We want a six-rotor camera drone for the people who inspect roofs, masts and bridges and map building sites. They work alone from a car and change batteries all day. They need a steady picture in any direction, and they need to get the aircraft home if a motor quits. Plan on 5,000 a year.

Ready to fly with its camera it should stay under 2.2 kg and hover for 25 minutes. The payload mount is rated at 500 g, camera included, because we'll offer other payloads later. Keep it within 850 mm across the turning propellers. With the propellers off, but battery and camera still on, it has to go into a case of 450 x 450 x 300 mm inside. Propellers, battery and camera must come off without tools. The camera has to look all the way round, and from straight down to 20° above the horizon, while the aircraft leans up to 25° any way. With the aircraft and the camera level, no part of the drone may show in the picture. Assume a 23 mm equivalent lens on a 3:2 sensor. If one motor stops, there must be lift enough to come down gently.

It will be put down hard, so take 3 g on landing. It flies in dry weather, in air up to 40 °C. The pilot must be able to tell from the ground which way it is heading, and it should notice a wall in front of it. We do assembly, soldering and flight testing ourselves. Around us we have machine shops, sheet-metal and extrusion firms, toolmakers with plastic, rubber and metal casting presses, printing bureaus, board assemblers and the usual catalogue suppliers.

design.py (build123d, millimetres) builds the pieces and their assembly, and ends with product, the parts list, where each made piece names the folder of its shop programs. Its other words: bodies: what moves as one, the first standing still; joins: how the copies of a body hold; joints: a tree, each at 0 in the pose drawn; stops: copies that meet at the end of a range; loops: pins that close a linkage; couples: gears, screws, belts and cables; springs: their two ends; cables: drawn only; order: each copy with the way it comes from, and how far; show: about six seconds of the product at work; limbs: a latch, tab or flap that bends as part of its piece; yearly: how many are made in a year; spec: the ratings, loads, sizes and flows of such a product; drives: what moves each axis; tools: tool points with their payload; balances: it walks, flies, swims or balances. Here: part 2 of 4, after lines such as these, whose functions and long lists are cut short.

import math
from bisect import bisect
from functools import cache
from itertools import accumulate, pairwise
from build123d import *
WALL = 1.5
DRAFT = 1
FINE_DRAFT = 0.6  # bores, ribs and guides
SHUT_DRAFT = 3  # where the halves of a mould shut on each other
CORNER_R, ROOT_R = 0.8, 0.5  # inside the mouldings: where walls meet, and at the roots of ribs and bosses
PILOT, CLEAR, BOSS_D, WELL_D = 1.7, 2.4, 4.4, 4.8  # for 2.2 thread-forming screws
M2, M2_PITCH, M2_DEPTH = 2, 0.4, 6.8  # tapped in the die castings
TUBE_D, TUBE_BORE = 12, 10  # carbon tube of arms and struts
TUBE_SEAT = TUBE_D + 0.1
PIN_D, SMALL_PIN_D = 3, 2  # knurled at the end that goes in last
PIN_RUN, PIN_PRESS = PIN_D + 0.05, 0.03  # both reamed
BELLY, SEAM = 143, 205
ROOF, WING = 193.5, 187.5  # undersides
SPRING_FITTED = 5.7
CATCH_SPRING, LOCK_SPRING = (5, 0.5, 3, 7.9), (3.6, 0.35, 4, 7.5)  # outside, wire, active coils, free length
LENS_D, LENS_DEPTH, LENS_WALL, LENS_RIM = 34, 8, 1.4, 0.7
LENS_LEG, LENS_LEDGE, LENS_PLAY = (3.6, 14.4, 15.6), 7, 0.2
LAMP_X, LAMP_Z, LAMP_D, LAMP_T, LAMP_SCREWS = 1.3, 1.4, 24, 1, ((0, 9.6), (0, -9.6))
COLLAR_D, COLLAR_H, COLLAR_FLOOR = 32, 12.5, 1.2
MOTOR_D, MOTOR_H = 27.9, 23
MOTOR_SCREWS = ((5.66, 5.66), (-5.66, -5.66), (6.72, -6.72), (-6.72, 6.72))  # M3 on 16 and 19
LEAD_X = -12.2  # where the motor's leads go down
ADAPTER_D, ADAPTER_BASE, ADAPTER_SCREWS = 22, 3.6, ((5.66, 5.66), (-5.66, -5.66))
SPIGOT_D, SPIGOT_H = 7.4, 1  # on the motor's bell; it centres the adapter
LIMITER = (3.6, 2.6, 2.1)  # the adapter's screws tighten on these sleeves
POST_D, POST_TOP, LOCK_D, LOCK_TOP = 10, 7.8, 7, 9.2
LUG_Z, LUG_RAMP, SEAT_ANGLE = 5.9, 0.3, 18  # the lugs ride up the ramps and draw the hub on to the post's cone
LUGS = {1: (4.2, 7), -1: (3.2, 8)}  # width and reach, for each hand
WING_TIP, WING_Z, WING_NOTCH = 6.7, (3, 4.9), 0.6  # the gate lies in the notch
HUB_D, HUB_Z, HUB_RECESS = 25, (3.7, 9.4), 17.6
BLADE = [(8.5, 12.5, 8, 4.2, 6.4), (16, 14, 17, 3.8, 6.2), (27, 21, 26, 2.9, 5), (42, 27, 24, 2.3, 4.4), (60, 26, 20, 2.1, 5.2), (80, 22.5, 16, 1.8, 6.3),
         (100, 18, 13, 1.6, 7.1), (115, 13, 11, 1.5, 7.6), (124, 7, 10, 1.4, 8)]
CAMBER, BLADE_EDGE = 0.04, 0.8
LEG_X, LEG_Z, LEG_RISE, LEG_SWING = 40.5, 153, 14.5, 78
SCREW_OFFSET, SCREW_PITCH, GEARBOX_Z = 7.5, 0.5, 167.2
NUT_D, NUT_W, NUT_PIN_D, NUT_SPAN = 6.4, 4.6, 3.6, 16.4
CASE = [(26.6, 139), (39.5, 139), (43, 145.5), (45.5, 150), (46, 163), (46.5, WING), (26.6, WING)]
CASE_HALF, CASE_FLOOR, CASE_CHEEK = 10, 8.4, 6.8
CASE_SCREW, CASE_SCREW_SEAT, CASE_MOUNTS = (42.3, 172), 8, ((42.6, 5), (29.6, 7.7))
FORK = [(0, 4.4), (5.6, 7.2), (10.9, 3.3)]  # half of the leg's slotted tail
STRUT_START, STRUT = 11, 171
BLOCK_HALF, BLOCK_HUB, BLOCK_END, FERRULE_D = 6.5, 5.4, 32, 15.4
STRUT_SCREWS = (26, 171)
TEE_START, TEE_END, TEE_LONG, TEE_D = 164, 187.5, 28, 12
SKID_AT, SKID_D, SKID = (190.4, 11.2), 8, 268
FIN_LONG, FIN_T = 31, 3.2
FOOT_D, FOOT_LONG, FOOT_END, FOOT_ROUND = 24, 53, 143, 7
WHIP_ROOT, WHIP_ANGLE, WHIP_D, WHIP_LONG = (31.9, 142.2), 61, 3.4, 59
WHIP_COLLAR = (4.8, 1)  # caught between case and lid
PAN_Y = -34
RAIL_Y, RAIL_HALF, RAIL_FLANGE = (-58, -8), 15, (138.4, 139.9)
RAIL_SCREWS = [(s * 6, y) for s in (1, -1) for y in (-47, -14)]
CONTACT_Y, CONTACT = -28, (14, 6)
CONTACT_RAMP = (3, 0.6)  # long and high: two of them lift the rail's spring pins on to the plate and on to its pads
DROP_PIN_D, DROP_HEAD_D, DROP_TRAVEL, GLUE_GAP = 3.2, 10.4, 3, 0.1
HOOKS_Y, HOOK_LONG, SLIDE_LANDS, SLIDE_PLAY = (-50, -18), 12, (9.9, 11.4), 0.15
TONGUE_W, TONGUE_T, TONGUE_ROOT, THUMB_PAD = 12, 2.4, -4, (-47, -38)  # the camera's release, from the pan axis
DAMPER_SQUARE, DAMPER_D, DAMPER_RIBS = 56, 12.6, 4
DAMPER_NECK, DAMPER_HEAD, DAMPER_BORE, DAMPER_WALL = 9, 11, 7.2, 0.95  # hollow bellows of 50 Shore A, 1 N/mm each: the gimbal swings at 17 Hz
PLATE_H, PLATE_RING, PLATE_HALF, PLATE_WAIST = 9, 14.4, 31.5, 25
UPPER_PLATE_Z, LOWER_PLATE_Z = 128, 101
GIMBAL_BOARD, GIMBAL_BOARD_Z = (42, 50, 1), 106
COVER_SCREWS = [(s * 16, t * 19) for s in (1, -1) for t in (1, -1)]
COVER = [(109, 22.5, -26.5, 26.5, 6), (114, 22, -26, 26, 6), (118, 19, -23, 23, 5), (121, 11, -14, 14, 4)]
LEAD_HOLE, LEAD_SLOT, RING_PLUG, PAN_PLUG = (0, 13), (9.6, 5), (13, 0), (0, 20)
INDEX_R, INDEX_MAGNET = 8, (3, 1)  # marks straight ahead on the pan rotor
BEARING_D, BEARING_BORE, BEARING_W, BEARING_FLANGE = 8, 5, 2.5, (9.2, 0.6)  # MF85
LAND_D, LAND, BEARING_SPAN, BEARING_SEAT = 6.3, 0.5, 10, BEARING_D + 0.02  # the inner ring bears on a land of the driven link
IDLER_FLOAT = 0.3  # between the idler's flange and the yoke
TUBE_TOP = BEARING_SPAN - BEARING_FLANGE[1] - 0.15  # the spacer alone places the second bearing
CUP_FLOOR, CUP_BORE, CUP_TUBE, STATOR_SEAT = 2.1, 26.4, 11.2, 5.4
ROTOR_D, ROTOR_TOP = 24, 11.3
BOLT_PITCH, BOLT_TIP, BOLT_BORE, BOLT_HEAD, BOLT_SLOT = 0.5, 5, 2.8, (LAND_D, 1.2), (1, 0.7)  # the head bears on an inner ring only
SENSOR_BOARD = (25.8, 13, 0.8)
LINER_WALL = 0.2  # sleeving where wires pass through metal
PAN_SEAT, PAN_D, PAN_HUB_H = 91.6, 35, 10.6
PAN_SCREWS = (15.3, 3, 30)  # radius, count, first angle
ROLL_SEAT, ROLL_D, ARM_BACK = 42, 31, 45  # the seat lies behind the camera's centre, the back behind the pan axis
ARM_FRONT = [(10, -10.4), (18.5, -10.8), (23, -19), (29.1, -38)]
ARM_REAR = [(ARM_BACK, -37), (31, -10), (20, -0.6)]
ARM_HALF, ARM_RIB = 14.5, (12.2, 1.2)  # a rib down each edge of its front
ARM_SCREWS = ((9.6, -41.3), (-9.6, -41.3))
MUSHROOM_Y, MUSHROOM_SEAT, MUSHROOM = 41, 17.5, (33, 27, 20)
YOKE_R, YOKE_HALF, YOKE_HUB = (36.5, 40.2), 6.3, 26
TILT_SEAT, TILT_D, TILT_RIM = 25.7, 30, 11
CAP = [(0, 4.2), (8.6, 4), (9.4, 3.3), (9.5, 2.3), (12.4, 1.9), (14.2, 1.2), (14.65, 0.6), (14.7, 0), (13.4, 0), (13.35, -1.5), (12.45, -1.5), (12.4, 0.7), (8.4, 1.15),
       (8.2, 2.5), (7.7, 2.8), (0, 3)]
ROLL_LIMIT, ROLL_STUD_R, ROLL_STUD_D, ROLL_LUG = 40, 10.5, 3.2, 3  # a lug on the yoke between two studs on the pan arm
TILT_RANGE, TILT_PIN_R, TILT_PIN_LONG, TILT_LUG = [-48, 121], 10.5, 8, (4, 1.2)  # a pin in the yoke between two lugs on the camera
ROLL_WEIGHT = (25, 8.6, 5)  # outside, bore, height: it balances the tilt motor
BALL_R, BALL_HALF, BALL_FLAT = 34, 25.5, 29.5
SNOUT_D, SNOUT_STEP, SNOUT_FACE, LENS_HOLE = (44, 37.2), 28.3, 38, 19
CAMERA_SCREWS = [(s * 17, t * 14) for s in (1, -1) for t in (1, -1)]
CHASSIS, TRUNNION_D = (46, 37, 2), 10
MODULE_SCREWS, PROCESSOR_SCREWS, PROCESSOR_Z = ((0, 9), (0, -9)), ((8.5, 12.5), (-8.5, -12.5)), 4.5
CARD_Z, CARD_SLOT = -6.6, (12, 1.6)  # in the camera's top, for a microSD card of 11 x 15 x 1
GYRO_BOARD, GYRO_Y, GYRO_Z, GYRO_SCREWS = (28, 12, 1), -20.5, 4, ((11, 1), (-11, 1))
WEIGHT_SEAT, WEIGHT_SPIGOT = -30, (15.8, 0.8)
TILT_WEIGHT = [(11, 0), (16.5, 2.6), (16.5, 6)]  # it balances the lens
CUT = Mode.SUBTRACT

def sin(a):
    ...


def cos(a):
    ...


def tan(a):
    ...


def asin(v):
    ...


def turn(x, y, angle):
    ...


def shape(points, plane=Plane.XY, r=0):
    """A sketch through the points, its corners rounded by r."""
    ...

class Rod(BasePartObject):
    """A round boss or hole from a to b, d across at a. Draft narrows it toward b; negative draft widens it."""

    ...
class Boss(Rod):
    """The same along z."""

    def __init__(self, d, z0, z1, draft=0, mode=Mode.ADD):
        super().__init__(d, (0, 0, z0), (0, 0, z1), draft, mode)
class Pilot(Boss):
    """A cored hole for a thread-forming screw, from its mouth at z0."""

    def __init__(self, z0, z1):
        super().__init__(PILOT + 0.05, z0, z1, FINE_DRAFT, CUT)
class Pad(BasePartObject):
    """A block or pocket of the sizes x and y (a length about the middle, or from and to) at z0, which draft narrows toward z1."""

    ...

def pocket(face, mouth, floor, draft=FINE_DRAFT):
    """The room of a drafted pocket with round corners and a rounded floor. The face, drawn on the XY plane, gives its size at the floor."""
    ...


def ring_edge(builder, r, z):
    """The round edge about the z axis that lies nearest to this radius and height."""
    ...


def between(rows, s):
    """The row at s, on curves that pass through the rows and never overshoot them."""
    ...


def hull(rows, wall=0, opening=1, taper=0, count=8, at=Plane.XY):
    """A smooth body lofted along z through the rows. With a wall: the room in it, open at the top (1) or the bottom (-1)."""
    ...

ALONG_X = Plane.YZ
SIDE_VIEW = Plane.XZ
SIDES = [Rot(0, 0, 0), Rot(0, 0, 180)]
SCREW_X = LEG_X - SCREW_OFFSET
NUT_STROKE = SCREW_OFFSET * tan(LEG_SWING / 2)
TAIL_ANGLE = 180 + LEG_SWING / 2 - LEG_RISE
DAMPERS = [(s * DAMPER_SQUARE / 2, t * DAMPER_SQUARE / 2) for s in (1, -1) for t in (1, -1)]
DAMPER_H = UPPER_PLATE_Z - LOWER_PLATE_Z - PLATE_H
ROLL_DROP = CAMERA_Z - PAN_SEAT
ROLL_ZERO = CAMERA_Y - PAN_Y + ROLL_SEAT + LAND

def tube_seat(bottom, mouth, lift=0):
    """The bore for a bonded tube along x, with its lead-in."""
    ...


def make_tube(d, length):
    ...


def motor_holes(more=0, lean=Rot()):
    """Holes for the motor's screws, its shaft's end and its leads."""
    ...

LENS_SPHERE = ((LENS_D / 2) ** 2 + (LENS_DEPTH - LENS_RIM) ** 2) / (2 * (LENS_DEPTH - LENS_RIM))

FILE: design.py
def make_lamp_lens():
    r = LENS_D / 2
    width, inner, outer = LENS_LEG
    with BuildPart() as lens:
        with BuildSketch(SIDE_VIEW):
            with BuildLine():
                RadiusArc((0, -LENS_DEPTH), (r, -LENS_RIM), -LENS_SPHERE)
                Polyline((r, -LENS_RIM), (r - 0.05, 0), (r - 1.7, 0), (r - 1.8, -0.8))
                RadiusArc((r - 1.8, -0.8), (0, LENS_WALL - LENS_DEPTH), LENS_SPHERE - LENS_WALL)
                Line((0, LENS_WALL - LENS_DEPTH), (0, -LENS_DEPTH))
            make_face()
        revolve(axis=Axis.Z)
        with Locations((LAMP_X, 0)), Locations(*SIDES):  # snap legs
            Pad(width, (inner - 0.1, outer), -1.6, LENS_LEDGE + LENS_PLAY + 2, FINE_DRAFT)
            add(barb((outer - 0.3, LENS_LEDGE + LENS_PLAY), 1.2, 1.9, width - 0.4))
    return lens.part


def barb(at, out, long, width):
    y, z = at
    with BuildPart() as part:
        extrude(shape([(y, z), (y + out, z), (y + out, z + 0.4), (y, z + long)], ALONG_X), width / 2, both=True)
    return part.part


def make_lamp_board():
    with BuildPart() as board:
        Boss(LAMP_D, 0, LAMP_T)
        with Locations(*LAMP_SCREWS):
            Boss(CLEAR, 0, LAMP_T, mode=CUT)
    return board.part


def make_motor_collar():
    r, bore = COLLAR_D / 2, MOTOR_D / 2 + 0.6
    with BuildPart() as collar:
        revolve(shape([(0, 0), (r - 0.15, 0), (r, COLLAR_H - 0.6), (r - 0.5, COLLAR_H), (bore + 0.15, COLLAR_H), (bore, COLLAR_FLOOR), (0, COLLAR_FLOOR)], SIDE_VIEW), Axis.Z)
        fillet(ring_edge(collar, bore, COLLAR_FLOOR), CORNER_R)
        motor_holes()
    return collar.part


def make_motor_base():
    with BuildPart() as base:
        Boss(25.6, 0, 3.5)
        Boss(11, 3.5, 19)
        Boss(7.6, 0, 19, mode=CUT)
        Boss(9, 0, 5.5, mode=CUT)
        Boss(9, 15, 19, mode=CUT)
        with Locations(*MOTOR_SCREWS):
            Boss(3, 0, 3.5, mode=CUT)
        with Locations((LEAD_X, 0)):
            Pad(4, 7, 0, 3.5, mode=CUT)
    return base.part


def make_stator(bore, d, z0, z1, coil):
    """Twelve wound teeth on a ring."""
    with BuildPart() as stator:
        Boss(bore + 2, z0, z1)
        with PolarLocations(0, 12):
            Pad((bore / 2 + 0.5, d / 2 - 0.4), 1.4, z0, z1)
            Pad((d / 2 - 0.9, d / 2 - 0.2), 0.19 * d, z0, z1)
            Pad((bore / 2 + 1.2, d / 2 - 1), 0.25 * bore + 0.3, z0 - coil, z1 + coil)
        Boss(bore, z0, z1, mode=CUT)
    return stator.part


def magnets(bore, d, z0, z1):
    with PolarLocations(0, 14):
        Pad((bore / 2, d / 2), 0.17 * bore, z0, z1)


def make_motor_bell():
    r = MOTOR_D / 2
    with BuildPart() as bell:
        revolve(shape([(0, 0.3), (2, 0.3), (2, 19.2), (3, 19.2), (3, MOTOR_H - 3), (r - 1, MOTOR_H - 3), (r - 1, 4.5), (r, 4.5), (r, MOTOR_H - 1), (r - 1, MOTOR_H), (0, MOTOR_H)], SIDE_VIEW), Axis.Z)
        Boss(SPIGOT_D, MOTOR_H, MOTOR_H + SPIGOT_H)
        chamfer(bell.faces().sort_by(Axis.Z)[-1].edges(), 0.3)
        magnets(22.6, MOTOR_D - 1.6, 5.8, 17.8)
        with PolarLocations(9.5, 2, 135), GridLocations(0, 7, 1, 2):
            Boss(3.6, MOTOR_H - 3, MOTOR_H, mode=CUT)  # cooling
        with Locations(*ADAPTER_SCREWS):
            Boss(2.5, MOTOR_H - 3, MOTOR_H, mode=CUT)
    return bell.part


def make_motor_bearing():
    with BuildPart() as bearing:
        revolve(shape([(2.02, 0), (2.8, 0), (2.8, 0.3), (3.7, 0.3), (3.7, 0), (4.5, 0), (4.5, 4), (3.7, 4), (3.7, 3.7), (2.8, 3.7), (2.8, 4), (2.02, 4)], SIDE_VIEW), Axis.Z)
    return bearing.part


SEAT_D = POST_D + 2 * (LUG_Z - ADAPTER_BASE) * tan(SEAT_ANGLE)


def adapter_windows(hand):
    """What opens under the lugs and round the button's wings."""
    width, reach = LUGS[hand]
    with BuildPart() as windows:
        with Locations(*SIDES):
            Pad((1, reach + 0.3), width + 0.6, -1, LUG_Z, DRAFT)
        Boss(POST_D - 0.35, -1, LUG_Z, -DRAFT, CUT)
        Pad(width + 0.7, 2 * (WING_TIP + WING_NOTCH), -1, WING_Z[1], DRAFT)
    return windows.part


def make_adapter(hand):
    width, reach = LUGS[hand]
    with BuildPart() as adapter:
        Boss(ADAPTER_D, 0, ADAPTER_BASE, DRAFT)
        Boss(SEAT_D, ADAPTER_BASE, LUG_Z, SEAT_ANGLE)
        Boss(POST_D, LUG_Z, POST_TOP, DRAFT)
        with BuildSketch(Plane.XY.offset(LUG_Z)):
            Circle(reach)
            Rectangle(2 * reach, width, mode=Mode.INTERSECT)
        extrude(amount=POST_TOP - LUG_Z)
        add(adapter_windows(hand), mode=CUT)
        Boss(LOCK_D + 0.25, POST_TOP, SPIGOT_H, -FINE_DRAFT, CUT)
        Boss(SPIGOT_D + 0.02, 0, SPIGOT_H + 0.2, mode=CUT)
        with Locations(*ADAPTER_SCREWS):
            Boss(LIMITER[0] - 0.04, 0, ADAPTER_BASE, mode=CUT)
            Boss(5, LIMITER[2], LUG_Z, -DRAFT, CUT)
    return adapter.part


def make_lock_button(hand):
    """Its wings rise into the propeller's keyway."""
    with BuildPart() as button:
        Boss(LOCK_D, WING_Z[0], LOCK_TOP, FINE_DRAFT)
        chamfer(button.faces().sort_by(Axis.Z)[-1].edges(), 0.6)
        Pad(LUGS[hand][0] + 0.2, 2 * WING_TIP, *WING_Z, r=1)
        with GridLocations(0, 2 * (WING_TIP + WING_NOTCH), 1, 2):
            Boss(4 * WING_NOTCH, *WING_Z, mode=CUT)
        Boss(LOCK_SPRING[0] + 0.6, WING_Z[0], SPIGOT_H + SPRING_FITTED, DRAFT, CUT)
    return button.part


def blade_point(row, along, side):
    """On a blade's section: along runs from the leading edge (0) to the trailing edge (1); side is 1 on top, -1 below."""
    radius, chord, pitch, thick, height = row
    half = BLADE_EDGE / 2 + (thick - BLADE_EDGE) * 1.3 * math.sqrt(along) * (1 - along)
    y, z = turn(chord * (0.45 - along), 0, pitch)
    return Vector(radius, y, height + z + chord * CAMBER * (4 * along * (1 - along) - 0.7) + side * half)


def blade_section(row):
    top, under = ([blade_point(row, along, side) for along in BLADE_STATIONS] for side in (1, -1))
    return Wire([Edge.make_spline(top, parameters=BLADE_STATIONS), Edge.make_line(top[-1], under[-1]),
                 Edge.make_spline(under, parameters=BLADE_STATIONS), Edge.make_line(under[0], top[0])])


BLADE_STATIONS = [0, 0.1, 0.3, 0.6, 1]
BLADE_ROWS = [between(BLADE, BLADE[0][0] + (BLADE[-1][0] - BLADE[0][0]) * k / 12) for k in range(13)]


def make_propeller(hand):
    """Hand 1 turns counter-clockwise, seen from above."""
    width, reach = LUGS[hand]
    blade = Solid.make_loft([blade_section(row) for row in BLADE_ROWS])
    low, top = HUB_Z
    middle = BLADE[0][4]
    with BuildPart() as propeller:
        revolve(shape([(0, low), (HUB_D / 2 - 0.1, low), (HUB_D / 2, middle), (HUB_D / 2 - 0.1, top - 0.6), (HUB_D / 2 - 0.7, top), (0, top)], SIDE_VIEW), Axis.Z)
        add([side * blade for side in SIDES])
        Boss(HUB_RECESS, LUG_Z, top, -DRAFT, CUT)
        with Locations(*SIDES):  # the lugs drive these stops
            Pad((POST_D / 2 + 0.4, HUB_RECESS / 2 + 0.4), (width / 2 + 0.05, width / 2 + 1.5), LUG_Z - 0.2, POST_TOP)
        Boss(SEAT_D, ADAPTER_BASE, LUG_Z, SEAT_ANGLE, CUT)
        Pad(width + 0.4, 2 * reach + 0.6, low, LUG_Z, r=0.6, mode=CUT)
        ramp = [(width / 2 + 0.2, LUG_Z - LUG_RAMP), (width / 2 + 1.7, LUG_Z)]
        extrude(shape(ramp + [(-x, z) for x, z in ramp[::-1]], SIDE_VIEW), reach + 0.1, both=True, mode=CUT)
        if hand < 0:
            mirror(about=SIDE_VIEW, mode=Mode.REPLACE)
    return propeller.part


# ---------------------------------------------------------------- legs

CASE_WALL = 1.4
CASE_IN = CASE[0][0] + CASE_WALL
THRUST_RIB = GEARBOX_Z - 4.4


def case_room():
    """The room for motor and nut, and the mouth that the leg swings in."""
    floor, top = WHIP_ROOT[1], THRUST_RIB + 0.4
    with BuildPart() as room:
        extrude(shape([(CASE_IN - 0.1, floor), (37.2, floor), (CASE[-2][0] - 1.8, THRUST_RIB - 1), (CASE[-2][0] - 1.6, WING + 1), (CASE_IN - 0.1, WING + 1)], SIDE_VIEW),
                -CASE_FLOOR, taper=FINE_DRAFT)
        extrude(shape([(35.7, floor + 2), (38.1, CASE[0][1] - 1), (52, CASE[0][1] - 1), (52, top), (40, top)], SIDE_VIEW), -CASE_FLOOR, taper=SHUT_DRAFT)
    return room.part


def make_retract_half(lid, reamed=True):
    """The case lies at +y, the lid at -y; both are drawn as the case and the lid is then mirrored."""
    def rib(x, z, to=0):
        Pad(x, z, -CASE_FLOOR - 0.2, -to, FINE_DRAFT, plane=SIDE_VIEW)

    def stud(d, at, y0, y1, draft=0, mode=Mode.ADD):
        Rod(d, (at[0], y0, at[1]), (at[0], y1, at[1]), draft, mode)

    floor = WHIP_ROOT[1]
    cheek = [(CASE_IN - 0.5, floor - 0.5), (36.8, floor - 0.5), (38.5, 144.5), (42, 145), (44.8, 150.2), (45.2, THRUST_RIB + 0.5), (CASE_IN - 0.5, THRUST_RIB + 0.5)]
    with BuildPart() as case:
        extrude(shape(CASE, SIDE_VIEW, 0.8), -CASE_HALF, taper=FINE_DRAFT)
        add(case_room(), mode=CUT)
        with BuildPart(mode=Mode.PRIVATE) as inside:
            rib((CASE_IN - 0.5, CASE_MOUNTS[1][0] + 2.4), (WING - 7.5, WING - 0.1), 5)
            with Locations((SCREW_X, 0)):
                Boss(12.1, WING - 8, WING, mode=CUT)
            rib((CASE_IN - 0.5, CASE[-2][0] - 1.2), (THRUST_RIB, GEARBOX_Z - 2))  # takes the screw's collar
            rib((CASE_IN - 0.5, SCREW_X + 6.3), (GEARBOX_Z - 2.2, GEARBOX_Z), 3.2)
            rib((SCREW_X + 5.05, SCREW_X + 6.5), (THRUST_RIB + 1, WING - 2))
            rib((CASE_IN - 0.5, SCREW_X + 6), (GEARBOX_Z + 9.05, GEARBOX_Z + 10.5))
            rib((CASE_MOUNTS[0][0] - 2.2, CASE[-2][0] - 1), (WING - 7.5, WING - 0.1), 2)
            extrude(shape(cheek, SIDE_VIEW.offset(-CASE_FLOOR - 0.2)), CASE_FLOOR + 0.2 - CASE_CHEEK, taper=DRAFT)
            with BuildSketch(SIDE_VIEW.offset(-CASE_CHEEK)), Locations((SCREW_X, LEG_Z)):  # guides the nut's pin; its ends are the leg's stops
                SlotOverall(2 * NUT_STROKE + NUT_PIN_D + 0.04, NUT_PIN_D + 0.2, rotation=90)
            extrude(amount=CASE_CHEEK - CASE_FLOOR - 0.2, taper=FINE_DRAFT, mode=CUT)
            rib((SCREW_X + 6, CASE[-2][0] - 1), (CASE_SCREW[1] - 2.2, CASE_SCREW[1] + 2.2))
            if lid:
                rib((SCREW_X + 6, CASE[-2][0] - 1), (CASE_SCREW[1] - 3.5, CASE_SCREW[1] + 3.5), CASE_SCREW_SEAT - WALL)
        add(inside.part)
        with Locations(*CASE_MOUNTS):
            Pad(3.6, 2.8, WING - 1, WING)
        with Locations((SCREW_X, 0)):
            Boss(3.2, THRUST_RIB - 1, GEARBOX_Z, mode=CUT)
        with BuildSketch(Plane((SCREW_X, 0, GEARBOX_Z + 9.02))):
            Circle(6.05)
            Rectangle(10.1, 13, mode=Mode.INTERSECT)
        extrude(amount=3, mode=CUT)
        with Locations(WHIP_AT):
            Boss(WHIP_D, -1, 8, mode=CUT)
            Boss(WHIP_COLLAR[0] + 0.2, -2, WHIP_COLLAR[1], mode=CUT)
        Pad((CASE[0][0] - 1, CASE_IN + 0.5), (floor + 5, floor + 8), 1, -1.2, plane=SIDE_VIEW, mode=CUT)  # the antenna's lead
        if reamed:
            stud(PIN_D - PIN_PRESS, (LEG_X, LEG_Z), 0, CASE_HALF, mode=CUT)
        with Locations(*CASE_MOUNTS):
            Boss(PILOT, WING, WING - 6.5, mode=CUT)
        if lid:
            stud(CLEAR, CASE_SCREW, 0, CASE_HALF, -FINE_DRAFT, CUT)
            stud(WELL_D - 0.3, CASE_SCREW, CASE_SCREW_SEAT, CASE_HALF, -DRAFT, CUT)  # sinks the head, which passes the shell's window
            mirror(about=SIDE_VIEW, mode=Mode.REPLACE)
        else:
            stud(PILOT + 0.05, CASE_SCREW, 0, 7.5, FINE_DRAFT, CUT)
    return case.part


WHIP_AT = Pos(WHIP_ROOT[0], 0, WHIP_ROOT[1]) * Rot(0, 90 + WHIP_ANGLE, 0)


def make_whip():
    with BuildPart() as whip:
        Boss(WHIP_D, 0, WHIP_LONG)
        fillet(whip.faces().sort_by(Axis.Z)[-1].edges(), 0.8)
        Boss(WHIP_COLLAR[0], 0, WHIP_COLLAR[1])
    return whip.part


def make_gear_motor():  # N20
    with BuildPart() as motor:
        Pad(10, 12, 0, 1.5)
        Pad(10, 12, 8, 9)
        with Locations((3.9, 4.9), (-3.9, -4.9)):
            Boss(2, 1.5, 8)
        with Locations((1.8, -1.8)):
            Boss(5.8, 4.8, 8)
        Boss(4, 0, -0.8)
        Boss(3.06, -1, 1.5, mode=CUT)
        with BuildSketch(Plane.XY.offset(9)):
            Circle(6)
            Rectangle(10, 13, mode=Mode.INTERSECT)
        extrude(amount=15)
        Boss(5, 24, 25)
        with GridLocations(0, 8, 1, 2):
            Pad(1.8, 0.4, 24, 27)
    return motor.part


LEAD_SCREW = GEARBOX_Z - LEG_Z + NUT_STROKE + NUT_D / 2


def make_lead_screw():  # the gear motor's output
    with BuildPart() as screw:
        Boss(3, 4.5, -LEAD_SCREW)
        Boss(5, -0.95, -1.95)
        with BuildSketch(Plane.XY.offset(1.7)):
            Circle(3.3)
            with PolarLocations(3.5, 22):
                Rectangle(0.9, 0.5)
        extrude(amount=2.8)
    return screw.part


def make_trunnion_nut():
    r, pin, a, b = NUT_D / 2, NUT_PIN_D / 2, NUT_W / 2, NUT_SPAN / 2
    half = [(0, b), (pin - 0.2, b), (pin, b - 0.2), (pin, a), (r, a)]
    with BuildPart() as nut:
        revolve(shape(half + [(x, -z) for x, z in half[::-1]], SIDE_VIEW), Axis.Z)
        Rod(3, (0, -r - 1, 0), (0, r + 1, 0), mode=CUT)  # M3
    return nut.part


def cross_screw(x):
    """Seats for the head and the nut of an M2 screw through a ferrule."""
    with Locations((x, 0)):
        Boss(5.4, -FERRULE_D / 2 - 0.2, FERRULE_D / 2 + 0.2)


def nut_gap(reach=15):
    with BuildPart() as gap:
        Pad(NUT_W + 0.5, 20, 0, -reach, -DRAFT, plane=ALONG_X)
    return gap.part


def make_pivot_block(drilled=True):
    ferrule = STRUT_START - WALL
    with BuildPart() as block:
        tail = [turn(x, z, TAIL_ANGLE) for x, z in FORK + [(x, -z) for x, z in FORK[::-1]]]
        extrude(shape(tail, SIDE_VIEW, 0.8), BLOCK_HALF - 0.1, both=True, taper=FINE_DRAFT)
        add(nut_gap(), mode=CUT)
        with BuildSketch(SIDE_VIEW):
            Circle(SCREW_OFFSET - NUT_D / 2 - 0.3)
            add(shape([(0, 1.2 - BLOCK_HUB), (ferrule + 1, -BLOCK_HUB), (ferrule + 1, BLOCK_HUB), (0, BLOCK_HUB - 1.2)]))
        extrude(amount=BLOCK_HALF, both=True, taper=FINE_DRAFT)
        with Locations(*[Rot(a, 0, 0) for a in (0, 180)]):
            Pad((4, ferrule - 0.5), 5, -BLOCK_HALF - 1, -1, DRAFT, 1, SIDE_VIEW, CUT)  # coring
        Rod(FERRULE_D, (ferrule, 0, 0), (BLOCK_END, 0, 0))
        cross_screw(STRUT_SCREWS[0])
        Rod(TUBE_BORE, (STRUT_START, 0, 0), (BLOCK_END + 1, 0, 0), -2, CUT)  # cored, like the pin's hole
        for side in (1, -1):
            Rod(PIN_RUN - 0.6, (0, 0, 0), (0, side * 10, 0), -2, CUT)
        if drilled:
            Rod(TUBE_SEAT, (STRUT_START, 0, 0), (BLOCK_END + 1, 0, 0), mode=CUT)
            with BuildSketch(SIDE_VIEW):  # the nut's slot is milled
                with Locations(Rot(0, 0, TAIL_ANGLE) * Pos(SCREW_OFFSET + 4.8, 0)):
                    SlotCenterToCenter(10, NUT_PIN_D + 0.2)
            extrude(amount=10, both=True, mode=CUT)
            Rod(PIN_RUN, (0, -10, 0), (0, 10, 0), mode=CUT)
            with Locations((STRUT_SCREWS[0], 0)):
                Boss(2.2, -10, 10, mode=CUT)
    return block.part


def make_strut():
    with BuildPart() as strut:
        add(make_tube(TUBE_D, STRUT))
        with Locations(*[(x - STRUT_START, 0) for x in STRUT_SCREWS]):
            Boss(2.2, -10, 10, mode=CUT)
    return strut.part


def tee_room():
    """The strut's seat, and the coring behind it that ends along the fin."""
    end = STRUT_START + STRUT
    with BuildPart() as room:
        Rod(TUBE_BORE - 0.4, (end - 1, 0, 0), (TEE_END + 2, 0, 0), DRAFT)
        split(bisect_by=Plane((TEE_END - 1.3, 0, 0), z_dir=(-cos(LEG_RISE), 0, sin(LEG_RISE))))
        add(tube_seat(end, TEE_START))
    return room.part


def make_tee(drilled=True):
    skid = Pos(SKID_AT[0], 0, SKID_AT[1])
    gusset = [(STRUT_SCREWS[1] + 4, FERRULE_D / 2 - 1), (TEE_END, FERRULE_D / 2 - 1), (SKID_AT[0] - 3, SKID_AT[1] + 4.6)]
    bore, half = SKID_D / 2 + 0.05, TEE_LONG / 2

    def fin(drop, width):
        return shape([(-FIN_T / 2, 0), (-0.6, -width), (0.6, -width), (FIN_T / 2, 0), (0.6, width), (-0.6, width)], Plane(skid * Rot(0, LEG_RISE, 0) * Pos(0, 0, -drop)))

    with BuildPart() as tee:
        Rod(FERRULE_D, (TEE_START, 0, 0), (TEE_END + 3, 0, 0))  # it runs into the fin and the skid's boss
        split(bisect_by=Plane(skid.position, z_dir=(-cos(LEG_RISE), 0, sin(LEG_RISE))))
        extrude(shape(gusset, SIDE_VIEW), FIN_T / 2, both=True, taper=DRAFT)
        loft([fin(2, half - 0.6), fin(FIN_LONG - 4, 5), fin(FIN_LONG, 2)], ruled=True)
        with Locations(skid):
            for side in (1, -1):
                Rod(TEE_D + 0.3, (0, 0, 0), (0, side * half, 0), DRAFT)
            for side in (1, -1):
                Rod(2 * bore, (0, 0, 0), (0, side * (half + 1), 0), -FINE_DRAFT, CUT)
        cross_screw(STRUT_SCREWS[1])
        add(tee_room(), mode=CUT)
        if drilled:
            with Locations((STRUT_SCREWS[1], 0)):
                Boss(2.2, -10, 10, mode=CUT)
    return tee.part


FOOT_DEPTH = SKID / 2 - FOOT_END + FOOT_LONG


def make_foot():
    with BuildPart() as foot:
        Boss(FOOT_D, 0, FOOT_LONG)
        fillet(foot.faces().sort_by(Axis.Z)[-1].edges(), FOOT_ROUND)
        fillet(foot.faces().sort_by(Axis.Z)[0].edges(), FOOT_ROUND - 2)
        Boss(SKID_D, 0, FOOT_DEPTH, FINE_DRAFT, CUT)
    return foot.part


# ---------------------------------------------------------------- gimbal mount: the plates' origin lies on the pan axis

PLATE_TOP = UPPER_PLATE_Z + PLATE_H
RAIL_BASE = BELLY - 1.6


def rail_room():
    with BuildPart() as room:
        Pad(19.4, (RAIL_Y[0] + WALL, RAIL_Y[1] + 2), PLATE_TOP, RAIL_BASE, DRAFT)
    return room.part


def make_rail():
    low, high = RAIL_FLANGE
    with BuildPart() as rail:
        Pad(2 * RAIL_HALF, RAIL_Y, low, high, r=1.5)
        Pad(22.6, RAIL_Y, low, BELLY, DRAFT)
        Pad(12, (RAIL_Y[0], RAIL_Y[0] + WALL), low, PLATE_TOP + 0.9)  # the plate's catch springs up behind this
        Pad(2 * RAIL_HALF - 1, (HOOKS_Y[1] + HOOK_LONG / 2 + 0.1, HOOKS_Y[1] + HOOK_LONG / 2 + 1.7), high, BELLY - 0.3, DRAFT)  # end stops
        add(rail_room(), mode=CUT)
        with Locations(*RAIL_SCREWS):
            Boss(CLEAR, RAIL_BASE, BELLY, mode=CUT)
        with Locations((0, CONTACT_Y)):
            Pad(*CONTACT, RAIL_BASE, BELLY, mode=CUT)
    return rail.part

def make_spring_contacts():
    """Its pins are drawn pressed in by 0.8: with 5 N in all they keep the plate down on its hooks."""
    with BuildPart() as block:
        Pad(CONTACT[0] + 2, CONTACT[1] + 2, 1.8, RAIL_BASE - PLATE_TOP - 0.6)
        Pad(CONTACT[0] - GLUE_GAP, CONTACT[1] - GLUE_GAP, 1.8, 8)
        with GridLocations(3, 2.6, 4, 2):
            Boss(1.2, 1.8, 0)
    return block.part


def make_contact_pads():
    with BuildPart() as block:
        Pad(CONTACT[0] - GLUE_GAP, CONTACT[1] - GLUE_GAP, -3, -0.6)
        Pad(CONTACT[0] + 2, CONTACT[1] + 2, -0.6, 0)
    return block.part


def plate_outline(plane, inset=0):
    w, h, c = PLATE_WAIST - inset, PLATE_HALF - inset, DAMPER_SQUARE / 2
    side = [(c + 1 - inset, -h), (c + 1 - inset, -c + 5), (w, -c + 12), (w, c - 12), (c + 1 - inset, c - 5), (c + 1 - inset, h)]
    return shape(side + [(-x, -y) for x, y in side], plane, inset)


def plate_room(rim, floor, rib=None):
    """The hollow of a damper plate; rib: where a cross rib parts it."""
    lean = abs(floor - rim) * tan(DRAFT)
    with BuildSketch() as plan:
        add(plate_outline(Plane.XY, WALL + lean))
        with Locations(*DAMPERS):
            Circle(PLATE_RING / 2 + lean, mode=CUT)
        if rib:
            with Locations((0, rib)):
                Rectangle(2 * PLATE_HALF, WALL, mode=CUT)
    return [pocket(bay, rim, floor, DRAFT) for bay in plan.sketch.faces()]


def damper_plate(rim, skin_z, rib=None):
    """A tray with a cup for a damper at each corner; the cups' floors lie at its rim."""
    way = math.copysign(1, skin_z - rim)
    with BuildPart(mode=Mode.PRIVATE) as cup:
        Boss(PLATE_RING - 2.4, skin_z, rim + way * WALL, DRAFT)
        fillet(ring_edge(cup, DAMPER_HEAD / 2, rim + way * WALL), ROOT_R)
    extrude(plate_outline(Plane.XY.offset(rim)), skin_z - rim, taper=DRAFT)
    with Locations(*DAMPERS):
        Boss(PLATE_RING, rim, skin_z, DRAFT)
        add(cup.part, mode=CUT)
        Boss(DAMPER_NECK, rim, rim + way * WALL, mode=CUT)
    add(plate_room(rim, skin_z - way * WALL, rib), mode=CUT)


HOOK_Z = RAIL_FLANGE[1] - UPPER_PLATE_Z
HOOKS = [Pos(0, y - PAN_Y) * side for y in HOOKS_Y for side in SIDES]


def hook_windows():
    with BuildPart() as windows:
        with Locations(*HOOKS):
            Pad((RAIL_HALF - 3.2, RAIL_HALF + 0.2), HOOK_LONG + 0.8, PLATE_H - 2, HOOK_Z, DRAFT)
    return windows.part


PLATE_RIB = TONGUE_ROOT + WALL  # the tongue springs from it
TONGUE_UNDER = [(THUMB_PAD[0], 0), (THUMB_PAD[1], 0), (-PLATE_HALF - 0.5, PLATE_H - TONGUE_T), (PLATE_RIB, PLATE_H - TONGUE_T)]


def make_upper_plate():
    catch, (front, rear) = RAIL_Y[0] + WALL + 0.1 - PAN_Y, (y - PAN_Y for y in RAIL_Y)
    top = RAIL_FLANGE[0] - SLIDE_PLAY - UPPER_PLATE_Z
    pads, (run, rise) = CONTACT_Y - PAN_Y + CONTACT[1] / 2 + 1 + GLUE_GAP, CONTACT_RAMP
    over = [(PLATE_RIB, PLATE_H), (-PLATE_HALF - 1.5, PLATE_H), (THUMB_PAD[1] - 1, TONGUE_T), (THUMB_PAD[0], TONGUE_T)]
    with BuildPart() as plate:
        damper_plate(0, PLATE_H, PLATE_RIB)
        with Locations(*HOOKS):
            Pad((RAIL_HALF - 2.8, RAIL_HALF + 2), HOOK_LONG, PLATE_H, HOOK_Z + WALL, DRAFT)
        add(hook_windows(), mode=CUT)
        for x in (SLIDE_LANDS[0], -SLIDE_LANDS[1]):  # the rail's flanges run between these lands and the hooks
            extrude(shape([(front + 1, PLATE_H), (rear, PLATE_H), (rear - 4, top), (front + 1.5, top)], ALONG_X.offset(x)), SLIDE_LANDS[1] - SLIDE_LANDS[0])
        Pad(TONGUE_W + 2.8, (-PLATE_HALF - 2, TONGUE_ROOT), PLATE_H, 0, DRAFT, mode=CUT)
        with BuildPart():  # the sprung tongue drops clear of the belly to its thumb pad
            extrude(shape(TONGUE_UNDER + over, ALONG_X), TONGUE_W, both=True)
            Pad(TONGUE_W, (THUMB_PAD[0], PLATE_RIB + 4), 0, PLATE_H, FINE_DRAFT, 3, mode=Mode.INTERSECT)
        fillet(plate.edges().sort_by_distance((0, PLATE_RIB, PLATE_H - TONGUE_T))[0], CORNER_R)
        extrude(shape([(catch, PLATE_H), (catch + 4, PLATE_H), (catch + 0.5, PLATE_H + 1.9), (catch, PLATE_H + 1.9)], ALONG_X), 3.5, both=True)
        with Locations((0, CONTACT_Y - PAN_Y)):
            Pad(*CONTACT, PLATE_H - WALL, PLATE_H, mode=CUT)
        extrude(shape([(pads, PLATE_H), (pads + run, PLATE_H), (pads, PLATE_H + rise)], ALONG_X), CONTACT[0] / 2, both=True)
        extrude(shape([(PLATE_HALF - run, PLATE_H), (PLATE_HALF, PLATE_H), (PLATE_HALF, PLATE_H - rise)], ALONG_X), CONTACT[0] / 2, both=True, mode=CUT)
    return plate.part


COVER_FOOT, COVER_RIM = GIMBAL_BOARD_Z + GIMBAL_BOARD[2], LOWER_PLATE_Z + PLATE_H + 0.2
COVER_WELL = COVER_FOOT + 1.1


def make_lower_plate():
    board = GIMBAL_BOARD_Z - LOWER_PLATE_Z
    with BuildPart() as plate:
        damper_plate(PLATE_H, 0)
        with Locations(*COVER_SCREWS):
            Boss(BOSS_D + 0.2, 1, board, DRAFT)
            fillet(plate.edges(Select.NEW), ROOT_R)
            Pilot(board, 0)
        Boss(ROTOR_D + 2, 0, WALL, mode=CUT)
        Pad(3, (0, PAN_SCREWS[0]), 0, WALL, mode=CUT)
        with PolarLocations(*PAN_SCREWS):
            Boss(CLEAR, 0, WALL, mode=CUT)
    return plate.part


DAMPER_END, DAMPER_PITCH = WALL + 2.2, DAMPER_H / DAMPER_RIBS
DAMPER_FOLDS = [(DAMPER_D / 2 - DAMPER_WALL if abs(z) < 1 else DAMPER_BORE / 2, (k + 0.5) * DAMPER_PITCH + z) for k in range(DAMPER_RIBS) for z in (-1.7, -0.5, 0.5, 1.7)]


def make_damper():
    r, neck, head, bore = DAMPER_D / 2, DAMPER_NECK / 2, DAMPER_HEAD / 2, DAMPER_BORE / 2
    end = [(r - 0.8, 0), (neck, 0), (neck, -WALL), (head, -WALL), (head, -WALL - 0.7), (neck, -DAMPER_END), (bore, -DAMPER_END)]
    roots = [end[0], *[(r - 1.6, k * DAMPER_PITCH) for k in range(1, DAMPER_RIBS)], (end[0][0], DAMPER_H)]
    with BuildPart() as damper:
        with BuildSketch(SIDE_VIEW):
            with BuildLine():
                Polyline(*end, *DAMPER_FOLDS, *[(x, DAMPER_H - z) for x, z in end[::-1]])
                for k in range(DAMPER_RIBS):
                    ThreePointArc(roots[k], (r, (k + 0.5) * DAMPER_PITCH), roots[k + 1])
            make_face()
        revolve(axis=Axis.Z)
    return damper.part


DROP_PIN = DAMPER_H + 2 * DAMPER_END + DROP_TRAVEL + 1.2


def make_drop_pin():
    with BuildPart() as pin:
        Boss(DROP_HEAD_D, 0, 1)
        Boss(DAMPER_BORE + 0.1, 0, -DAMPER_END)
        Boss(DROP_PIN_D, 0, -DROP_PIN - 0.5)
    return pin.part


def make_drop_pin_cap():
    with BuildPart() as cap:
        Boss(DROP_HEAD_D, 0, 1.2)
        Boss(DROP_PIN_D - 0.06, 0, 1.2, mode=CUT)
    return cap.part


def make_gimbal_board():
    with BuildPart() as board:
        Pad(*GIMBAL_BOARD[:2], 0, GIMBAL_BOARD[2], r=6)
        Boss(5, 0, 2, mode=CUT)
        with Locations(*COVER_SCREWS):
            Boss(CLEAR, 0, 2, mode=CUT)
    return board.part


def cover_wells():
    with BuildPart() as wells:
        with Locations(*COVER_SCREWS):
            Boss(WELL_D - 0.3, COVER_WELL, COVER[-1][0], -FINE_DRAFT)
    return wells.part


def make_gimbal_cover():
    with BuildPart() as cover:
        add(hull(COVER, count=6))
        split(bisect_by=Plane.XY.offset(COVER_RIM))
        add(hull(COVER, 1.3, -1, count=6), mode=CUT)
        with BuildPart(mode=Mode.PRIVATE) as inside:
            with Locations(*COVER_SCREWS):
                Boss(WELL_D + 1.9, COVER_FOOT, COVER[-1][0], -FINE_DRAFT)
            add(hull(COVER, 0.5, -1, count=6).fuse(Pad(60, 60, COVER_FOOT, COVER_RIM, mode=Mode.PRIVATE)), mode=Mode.INTERSECT)
        add(inside.part)
        add(cover_wells(), mode=CUT)
        with Locations(*COVER_SCREWS):
            Boss(CLEAR, COVER_FOOT, COVER_WELL, mode=CUT)
        with Locations(LEAD_HOLE):
            Pad(*LEAD_SLOT, COVER[1][0], COVER[-1][0], r=1.2, mode=CUT)  # passes the lead's plug
    return cover.part


def make_slip_ring():
    with BuildPart() as body:
        Boss(12, 0, 1)
        Boss(7.9, 1, 10)
        Boss(4.1, 0, 8, mode=CUT)
    return body.part


def make_slip_ring_rotor():
    with BuildPart() as rotor:
        Boss(4, -1.2, 7.9)
        Boss(BOLT_BORE - 0.1, -1.2, -5)
        Boss(1.8, -5, 2, mode=CUT)
    return rotor.part


# ---------------------------------------------------------------- gimbal joint: z runs from the first bearing away from the driven link

FLANGE_T = BEARING_FLANGE[1]


def cup_room(depth, motor=True):
    """The pocket round a joint's bearing tube, with a notch for the leads at +y."""
    top = TUBE_TOP if motor else BEARING_W - FLANGE_T
    with BuildPart() as room:
        Boss(CUP_BORE, CUP_FLOOR, depth, -2)
        Pad(3.6, (CUP_BORE / 2 - 2, CUP_BORE / 2 + 2.6), depth, CUP_FLOOR + 0.2, 2)
        if motor:
            Boss(CUP_TUBE + 1.6, CUP_FLOOR, STATOR_SEAT, 2, CUT)
            Boss(CUP_TUBE, STATOR_SEAT, top, 2, CUT)
        else:
            Boss(CUP_TUBE, top, CUP_FLOOR)
    return room.part


def bearing_seat(machined):
    """Reamed for bonded bearings; cast with stock."""
    with BuildPart() as seat:
        if machined:
            Boss(BEARING_SEAT, -1, BEARING_SPAN + 1)
        else:
            Boss(BEARING_D - 0.7, BEARING_SPAN, -1, 2)
    return seat.part


def make_bearing_outer():
    r, flange = BEARING_D / 2, BEARING_FLANGE[0] / 2
    with BuildPart() as ring:
        revolve(shape([(3.25, 0), (flange, 0), (flange, FLANGE_T), (r, FLANGE_T), (r, BEARING_W - 0.15), (r - 0.15, BEARING_W), (3.25, BEARING_W)], SIDE_VIEW), Axis.Z)
    return ring.part


def make_bearing_inner():
    with BuildPart() as ring:
        Boss(6.44, 0, BEARING_W)
        Boss(BEARING_BORE, 0, BEARING_W, mode=CUT)
    return ring.part


def make_sleeve(d, bore, length):
    with BuildPart() as sleeve:
        Boss(d, 0, length)
        Boss(bore, 0, length, mode=CUT)
    return sleeve.part


def land(at):
    """The shoulder for a bearing's inner ring; at lies on the link's face."""
    with Locations(at):
        Boss(LAND_D + 2 * LAND, 0, LAND, 45)


def make_magnet():
    with BuildPart() as magnet:
        Boss(INDEX_MAGNET[0], 0, INDEX_MAGNET[1])
        chamfer(magnet.edges().filter_by(GeomType.CIRCLE), 0.15)
    return magnet.part


def make_gimbal_rotor():
    r, bore = ROTOR_D / 2, BEARING_BORE / 2
    with BuildPart() as rotor:
        revolve(shape([(bore, BEARING_SPAN), (3.1, BEARING_SPAN), (3.1, ROTOR_TOP - 0.9), (r - 0.6, ROTOR_TOP - 0.9), (r - 0.6, 4.6), (r, 4.6), (r, ROTOR_TOP - 0.5),
                       (r - 0.5, ROTOR_TOP), (bore, ROTOR_TOP)], SIDE_VIEW), Axis.Z)
        magnets(20.5, ROTOR_D - 0.9, 4.7, 9)
    return rotor.part


def make_bolt(grip):
    """A hollow M5 x 0.5 bolt; z = 0 lies under its head."""
    head, height = BOLT_HEAD
    r, bore, long = BEARING_BORE / 2, BOLT_BORE / 2, grip + BOLT_TIP
    with BuildPart() as bolt:
        revolve(shape([(bore, -long), (r - 0.3, -long), (r, 0.3 - long), (r, 0), (head / 2, 0), (head / 2, height - 0.2), (head / 2 - 0.2, height), (bore, height)], SIDE_VIEW), Axis.Z)
        Pad(head + 1, BOLT_SLOT[0], height - BOLT_SLOT[1], height, mode=CUT)  # screwdriver slot
    return bolt.part


def make_liner(hole, length):
    return make_sleeve(hole - GLUE_GAP, hole - GLUE_GAP - 2 * LINER_WALL, length)


def make_sensor_board():
    d, bore, thick = SENSOR_BOARD
    with BuildPart() as board:
        Boss(d, 0, thick)
        Boss(bore, 0, thick, mode=CUT)
    return board.part


# ---------------------------------------------------------------- gimbal links

PAN_RIM = LOWER_PLATE_Z - PAN_SEAT - LAND


def make_pan_housing(machined=True):
    r = PAN_D / 2
    with BuildPart() as housing:
        revolve(shape([(0, FLANGE_T), (r - 0.8, FLANGE_T), (r - 0.3, FLANGE_T + 0.5), (r, PAN_RIM), (0, PAN_RIM)], SIDE_VIEW), Axis.Z)
        Boss(CUP_TUBE + 2, PAN_RIM, TUBE_TOP)
        add([cup_room(BEARING_SPAN), bearing_seat(machined)], mode=CUT)
        if machined:
            with PolarLocations(*PAN_SCREWS):
                Boss(M2, PAN_RIM, PAN_RIM - M2_DEPTH + 1.2, mode=CUT)
                Boss(M2 - M2_PITCH, PAN_RIM, PAN_RIM - M2_DEPTH, mode=CUT)
    return housing.part


ROLL_IN_ARM = Pos(0, ROLL_ZERO, ROLL_DROP) * Rot(-90, 0, 0) * Rot(0, 0, 180)
HUB_CAP_D, HUB_CAP_T, HUB_LEAD_Z, HUB_LEAD_D = PAN_D - 2.4, 1.2, -6.8, 3.5
HUB_CAP_FLAT = HUB_CAP_D / 2 - 0.6  # toward the arm: room for the gate, and for a blade that prises the cap off


def hub_room():
    with BuildPart() as room:
        Boss(PAN_D - 4.2, -PAN_HUB_H, -2, 2)
        Boss(HUB_CAP_D + 0.1, -PAN_HUB_H - 1, HUB_CAP_T - PAN_HUB_H)
        Boss(9, -1, -BOLT_TIP, 2, CUT)
    return room.part


def arm_channel():
    floor = [(18.6, -2.4), (18.6, -8.6), (20.2, -9.4), (24.9, -18.2), (ROLL_ZERO + CUP_FLOOR + 0.5, -37)]
    with BuildPart() as channel:
        extrude(shape([*floor, (60, -38), (60, -0.9)], ALONG_X), 20, both=True)
        extrude(shape([(-10.2, 15), (10.2, 15), (11.8, 61), (-11.8, 61)]), 80, both=True, mode=Mode.INTERSECT)
    return channel.part


def make_pan_arm(machined=True):
    """Its origin is the middle of the seat under the pan joint."""
    front = ROLL_ZERO + FLANGE_T
    with BuildPart() as arm:
        extrude(shape([*ARM_FRONT[:-1], (front, ARM_FRONT[-1][1]), (front, ROLL_DROP), (ARM_BACK, ROLL_DROP), *ARM_REAR, (ARM_FRONT[0][0], -0.3)], ALONG_X), 20, both=True)
        extrude(shape([(-ARM_HALF, 5), (ARM_HALF, 5), (ARM_HALF - 1.2, 50), (1.2 - ARM_HALF, 50)]), 80, both=True, mode=Mode.INTERSECT)
        Boss(PAN_D, -PAN_HUB_H, 0)
        land(Pos())
        for x in (ARM_RIB[0], -ARM_RIB[0]):
            loft([shape([(x - 1.1, y + 0.8), (x - 0.7, y - proud), (x + 0.7, y - proud), (x + 1.1, y + 0.8)], Plane.XY.offset(z))
                  for (y, z), proud in zip(ARM_FRONT[1:], (0.1, ARM_RIB[1], 0.1))], ruled=True)
        Rod(ROLL_D + 0.6, (0, front, ROLL_DROP), (0, ARM_BACK, ROLL_DROP), 1.5)
        Pad(9, (ROLL_DROP - MUSHROOM_SEAT - 0.2, ROLL_DROP), -front, -ARM_BACK, DRAFT, 1.5, SIDE_VIEW)
        for side in (1, -1):
            x, z = turn(ROLL_STUD_R, 0, side * (ROLL_LIMIT + asin((ROLL_STUD_D + ROLL_LUG) / 2 / ROLL_STUD_R)))
            Rod(ROLL_STUD_D + 0.08, (x, front, ROLL_DROP + z), (x, front - 1.7, ROLL_DROP + z), 2)
        add([hub_room(), arm_channel(), ROLL_IN_ARM * cup_room(ARM_BACK - ROLL_ZERO + 1), ROLL_IN_ARM * bearing_seat(machined)], mode=CUT)
        Pad(3.8, (ROLL_DROP + CUP_BORE / 2, ARM_REAR[0][1] + 1), -ARM_BACK - 1, -front - 2.4, 2, plane=SIDE_VIEW, mode=CUT)
        if machined:
            Boss(BEARING_BORE, LAND, -BOLT_TIP, mode=CUT)  # M5 x 0.5
            Rod(HUB_LEAD_D, (0, 13, HUB_LEAD_Z), (0, 22, HUB_LEAD_Z), mode=CUT)
            Rod(4, (0, MUSHROOM_Y, ROLL_DROP - 20), (0, MUSHROOM_Y, ROLL_DROP - 12), mode=CUT)  # M4
            for x, z in ARM_SCREWS:
                Rod(M2, (x, ARM_BACK, z), (x, ARM_BACK - M2_DEPTH + 1.2, z), mode=CUT)
                Rod(M2 - M2_PITCH, (x, ARM_BACK, z), (x, ARM_BACK - M2_DEPTH, z), mode=CUT)
    return arm.part


def make_hub_cap():
    with BuildPart() as cap:
        Boss(HUB_CAP_D, 0, HUB_CAP_T)
        Pad(HUB_CAP_D, (HUB_CAP_FLAT, HUB_CAP_D), 0, HUB_CAP_T, mode=CUT)
        Boss(PAN_D - 4.5, HUB_CAP_T, HUB_CAP_T + 0.8, 3)
        Boss(PAN_D - 7, HUB_CAP_T, HUB_CAP_T + 1, mode=CUT)
    return cap.part


COVER_T = 1.2
ARM_COVER_IN = [(ARM_BACK, ROLL_DROP - 20), *ARM_REAR]


def make_arm_cover():
    out = [(y + COVER_T * f, z + COVER_T * g) for (y, z), (f, g) in zip(ARM_COVER_IN, ((1, 0), (1, 0.25), (0.8, 0.65), (1.5, 0)))]
    with BuildPart() as cover:
        extrude(shape(ARM_COVER_IN + out[::-1], ALONG_X), 20, both=True)
        with BuildSketch(SIDE_VIEW):
            with Locations((0, ROLL_DROP)):
                Circle(ROLL_D / 2 - 0.3)
            add(shape([(1.2 - ARM_HALF, ROLL_DROP), (ARM_HALF - 1.2, ROLL_DROP), (ARM_HALF - 0.6, -1), (0.6 - ARM_HALF, -1)]))
        extrude(amount=-60, mode=Mode.INTERSECT)
        Rod(CUP_BORE + 0.7, (0, ARM_BACK, ROLL_DROP), (0, ARM_BACK - 1, ROLL_DROP), 3)
        Rod(CUP_BORE - 1.3, (0, ARM_BACK, ROLL_DROP), (0, ARM_BACK - 1, ROLL_DROP), mode=CUT)
        for x, z in ARM_SCREWS:
            Rod(CLEAR, (x, ARM_BACK - 2, z), (x, ARM_BACK + 2, z), mode=CUT)
    return cover.part


def make_mushroom():
    top, bottom, height = MUSHROOM
    with BuildPart() as antenna:
        revolve(shape([(0, 3), (2, 3), (2, 0), (3.5, 0), (3.5, -2.2), (top / 2 - 1.5, -2.6), (top / 2, -4.4), (top / 2 - 0.3, -7), (bottom / 2 + 0.8, 1.5 - height),
                       (bottom / 2 - 1, -height), (0, -height)], SIDE_VIEW), Axis.Z)
    return antenna.part


TILT_ZERO = TILT_SEAT + LAND
MOTOR_SIDE = Pos(TILT_ZERO, 0) * Rot(0, 90, 0)
IDLER_SIDE = Pos(-TILT_ZERO, 0) * Rot(0, -90, 0)
TILT_PIN = turn(0, TILT_PIN_R, asin(SMALL_PIN_D / 2 / TILT_PIN_R) - 90 - TILT_RANGE[0])


def make_yoke(machined=True):
    """Its origin is the camera's centre."""
    inner, outer = YOKE_R
    r, hub = TILT_D / 2, YOKE_HUB / 2
    with BuildPart() as yoke:
        half = [(inner + 0.3, YOKE_HALF - 0.5), (inner + 0.8, YOKE_HALF), (outer - 1.2, YOKE_HALF), (outer - 0.3, YOKE_HALF - 1)]
        revolve(shape([(inner, 0), *half, (outer, 0), *[(x, -z) for x, z in half[::-1]]], SIDE_VIEW.rotated((0, 0, 15))), Axis.Z, 150)
        Pad(2 * (TILT_ZERO + TILT_RIM), 100, -20, 20, mode=Mode.INTERSECT)
        revolve(shape([(0, inner + 0.2), (hub, inner + 0.9), (hub, outer), (4.5, ROLL_SEAT), (0, ROLL_SEAT)]), Axis.Y)
        land(Pos(0, ROLL_SEAT) * Rot(-90, 0, 0))
        for side in (1, -1):
            Pad((ROLL_STUD_R - 2.5, ROLL_STUD_R + 2), (outer - 1, ROLL_SEAT + 0.6), 0, side * ROLL_LUG / 2, 2)
        for side, motor in ((MOTOR_SIDE, True), (IDLER_SIDE, False)):
            section = [(0, FLANGE_T), (4.8, FLANGE_T), (r - 0.5, FLANGE_T + 0.4), (r, FLANGE_T + 1), (r - 0.2, TILT_RIM), (0, TILT_RIM)]
            revolve(shape(section, Plane(side * SIDE_VIEW.location)), Axis.X)
            add([side * cup_room(TILT_RIM + 1, motor), side * bearing_seat(machined)], mode=CUT)
        if machined:
            Rod(BEARING_BORE, (0, inner - 1, 0), (0, ROLL_SEAT + LAND, 0), mode=CUT)  # M5 x 0.5
            with Locations(IDLER_SIDE * Pos(TILT_PIN)):
                Boss(SMALL_PIN_D + 0.1, 0, CUP_FLOOR + 0.5, mode=CUT)
    return yoke.part


def make_roll_weight():
    d, bore, height = ROLL_WEIGHT
    with BuildPart() as weight:
        Boss(d, 0, height)
        chamfer(weight.faces().sort_by(Axis.Z)[-1].edges(), 0.5)
        Boss(bore, 0, height, mode=CUT)
        with Locations(TILT_PIN):
            Boss(SMALL_PIN_D, 0, height, mode=CUT)
    return weight.part


def make_tilt_cap():
    with BuildPart() as cap:
        revolve(shape(CAP, SIDE_VIEW), Axis.Z)
    return cap.part


# ---------------------------------------------------------------- camera: z runs from its centre toward the lens, x along the tilt axis


def ball(wall, side):
    """Half of the flattened ball; with a wall, the room in it."""
    with BuildPart() as half:
        Sphere(BALL_R - wall, rotation=(0, 0, 45))
        Pad(2 * (BALL_HALF - wall), 2 * (BALL_FLAT - wall), -side * bool(wall), side * BALL_R, DRAFT, mode=Mode.INTERSECT)
        if wall:
            flats = [half.faces().sort_by(axis)[end] for axis in (Axis.X, Axis.Y) for end in (0, -1)]
            fillet([face.edges().sort_by(Axis.Z)[-1 if side > 0 else 0] for face in flats], 2 * WALL - wall)
    return half.part


def camera_room(wall):
    """The front half with its snout; with a wall, the room in it."""
    wide, narrow = (d / 2 - wall for d in SNOUT_D)
    with BuildPart() as part:
        add(ball(wall, 1))
        split(bisect_by=Plane.XY.offset(SNOUT_STEP - wall), keep=Keep.BOTTOM)
        revolve(shape([(0, 20), (wide + 0.3, 20), (wide, SNOUT_STEP - wall), (narrow + 0.05, SNOUT_STEP - wall), (narrow - 0.1, SNOUT_FACE - wall), (0, SNOUT_FACE - wall)], SIDE_VIEW), Axis.Z)
    return part.part


def make_camera_front():
    wide, narrow = (d / 2 for d in SNOUT_D)
    with BuildPart() as shell:
        add(camera_room(0))
        add(camera_room(WALL), mode=CUT)
        fillet([ring_edge(shell, *at) for at in ((wide - WALL, SNOUT_STEP - WALL), (narrow, SNOUT_STEP), (narrow - WALL, SNOUT_FACE - WALL))], CORNER_R)
        Boss(LENS_HOLE - 1, SNOUT_FACE - WALL - 0.1, SNOUT_FACE + 0.1, -25, CUT)
        with BuildPart(mode=Mode.PRIVATE) as inside:
            with Locations(*CAMERA_SCREWS):
                Boss(BOSS_D - 0.4, CHASSIS[2] / 2, BALL_R, -FINE_DRAFT)
            add(camera_room(WALL / 2), mode=Mode.INTERSECT)
        add(inside.part)
        with Locations(*CAMERA_SCREWS):
            Pilot(CHASSIS[2] / 2, 9)
        with Locations((-BALL_HALF, 0)), GridLocations(0, 2 * TILT_PIN_R, 1, 2):
            Pad((-TILT_LUG[1], 0.6), TILT_LUG[0], 0, TILT_LUG[0], DRAFT)
        Rod(TRUNNION_D + 0.1, (-BALL_R, 0, 0), (BALL_R, 0, 0), mode=CUT)
    return shell.part


CAMERA_WELL = -CHASSIS[2] / 2 - WALL


def camera_wells():
    with BuildPart() as wells:
        with Locations(*CAMERA_SCREWS):
            Boss(WELL_D - 0.2, CAMERA_WELL, -BALL_R, -FINE_DRAFT)
    return wells.part


def camera_vents():
    with BuildPart() as vents:
        with GridLocations(4, 40, 5, 2):
            Pad(2, 6.4, -BALL_R - 1, -BALL_R + 15, DRAFT)
    return vents.part


def card_opening():
    """The slot, in a hollow for the finger nail that pushes the card in and out."""
    with BuildPart() as opening, Locations((0, 0, CARD_Z)):
        Pad(*CARD_SLOT, -BALL_FLAT, WALL + 0.4 - BALL_FLAT, DRAFT, 0.5, SIDE_VIEW)
        Pad(CARD_SLOT[0] + 4, 7, -BALL_FLAT - 0.1, 0.7 - BALL_FLAT, 45, 2.5, SIDE_VIEW)
    return opening.part


def make_camera_rear():
    with BuildPart() as shell:
        add(ball(0, -1))
        add(ball(WALL, -1), mode=CUT)
        with BuildPart(mode=Mode.PRIVATE) as inside:
            with Locations(*CAMERA_SCREWS):
                Boss(WELL_D + 2.2, -CHASSIS[2] / 2, -BALL_R, -FINE_DRAFT)
            Boss(WEIGHT_SPIGOT[0] + 4, WEIGHT_SEAT, -BALL_R, -DRAFT)
            Boss(WEIGHT_SPIGOT[0] + 0.2, WEIGHT_SEAT, -BALL_R, DRAFT, CUT)
            add(ball(WALL / 2, -1), mode=Mode.INTERSECT)
        add(inside.part)
        fillet(shell.edges(Select.NEW), ROOT_R)
        add(camera_wells(), mode=CUT)
        with Locations(*CAMERA_SCREWS):
            Boss(CLEAR, 0, CAMERA_WELL, mode=CUT)
        add([camera_vents(), card_opening()], mode=CUT)
        Rod(TRUNNION_D + 0.1, (-BALL_R, 0, 0), (BALL_R, 0, 0), mode=CUT)
    return shell.part


def make_tilt_weight():
    d, depth = WEIGHT_SPIGOT
    with BuildPart() as weight:
        revolve(shape([(0, -depth), (d / 2 - 0.3, -depth), (d / 2, 0.3 - depth), (d / 2, 0), *TILT_WEIGHT, (0, TILT_WEIGHT[-1][1])], SIDE_VIEW), Axis.Z)
    return weight.part


TRUNNIONS = {1: TILT_SEAT, -1: TILT_SEAT - IDLER_FLOAT}
GYRO_POSTS = [(x, GYRO_Y + y) for x, y in GYRO_SCREWS]


def make_chassis(machined=True):
    width, height, thick = CHASSIS
    inner = TILT_SEAT - BOLT_TIP - 0.5
    with BuildPart() as chassis:
        for side in (1, -1):
            Pad(width, height, 0, side * thick / 2, 2, 5)
        for side, seat in TRUNNIONS.items():
            Rod(TRUNNION_D, (side * (inner - 1), 0, 0), (side * seat, 0, 0))
            land(Pos(side * seat, 0) * Rot(0, 90 * side, 0))
        with Locations(*GYRO_POSTS):
            for z in (GYRO_Z, -thick / 2):
                Boss(5.4, 0, z, 2)
        with Locations(*SIDES):
            for side in (1, -1):
                Pad((inner - 6, inner + 0.2), TRUNNION_D + 1, side * 6, 0, 2, mode=CUT)  # the leads come out here
        with Locations(*PROCESSOR_SCREWS):
            Boss(5.4, 0, -PROCESSOR_Z, 2)
        Pad(13, 10, 0, -3, 3, 1.5)  # takes the processor's heat
        with Locations(*CAMERA_SCREWS, *MODULE_SCREWS):
            Boss(2.6, 1.1, -1.1, 2, CUT)
        if machined:
            for side in (1, -1):
                Rod(BEARING_BORE, (side * (inner - 1), 0, 0), (side * TILT_ZERO, 0, 0), mode=CUT)  # M5 x 0.5
            with Locations(*PROCESSOR_SCREWS, *GYRO_POSTS):
                Boss(M2, -PROCESSOR_Z, GYRO_Z, mode=CUT)
    return chassis.part


def make_gyro_board():
    with BuildPart() as board:
        Pad(*GYRO_BOARD[:2], 0, GYRO_BOARD[2], r=2)
        with Locations(*GYRO_SCREWS):
            Boss(M2 + 0.2, 0, GYRO_BOARD[2], mode=CUT)
    return board.part


def make_camera_module():
    with BuildPart() as module:
        Pad(25, 25, 2.5, 4, r=2)
        Pad(22, 22, 4, 13, r=3)
        with Locations(*MODULE_SCREWS):
            Boss(4, 0, 2.5)
            Boss(2, 0, 6, mode=CUT)
        Boss(21, 13, 30)
        Boss(LENS_HOLE - 1.5, 30, SNOUT_FACE - 2.5)
        with Locations((0, 0, SNOUT_FACE - 2.5 + 14)):
            Sphere(15.8, mode=CUT)
    return module.part
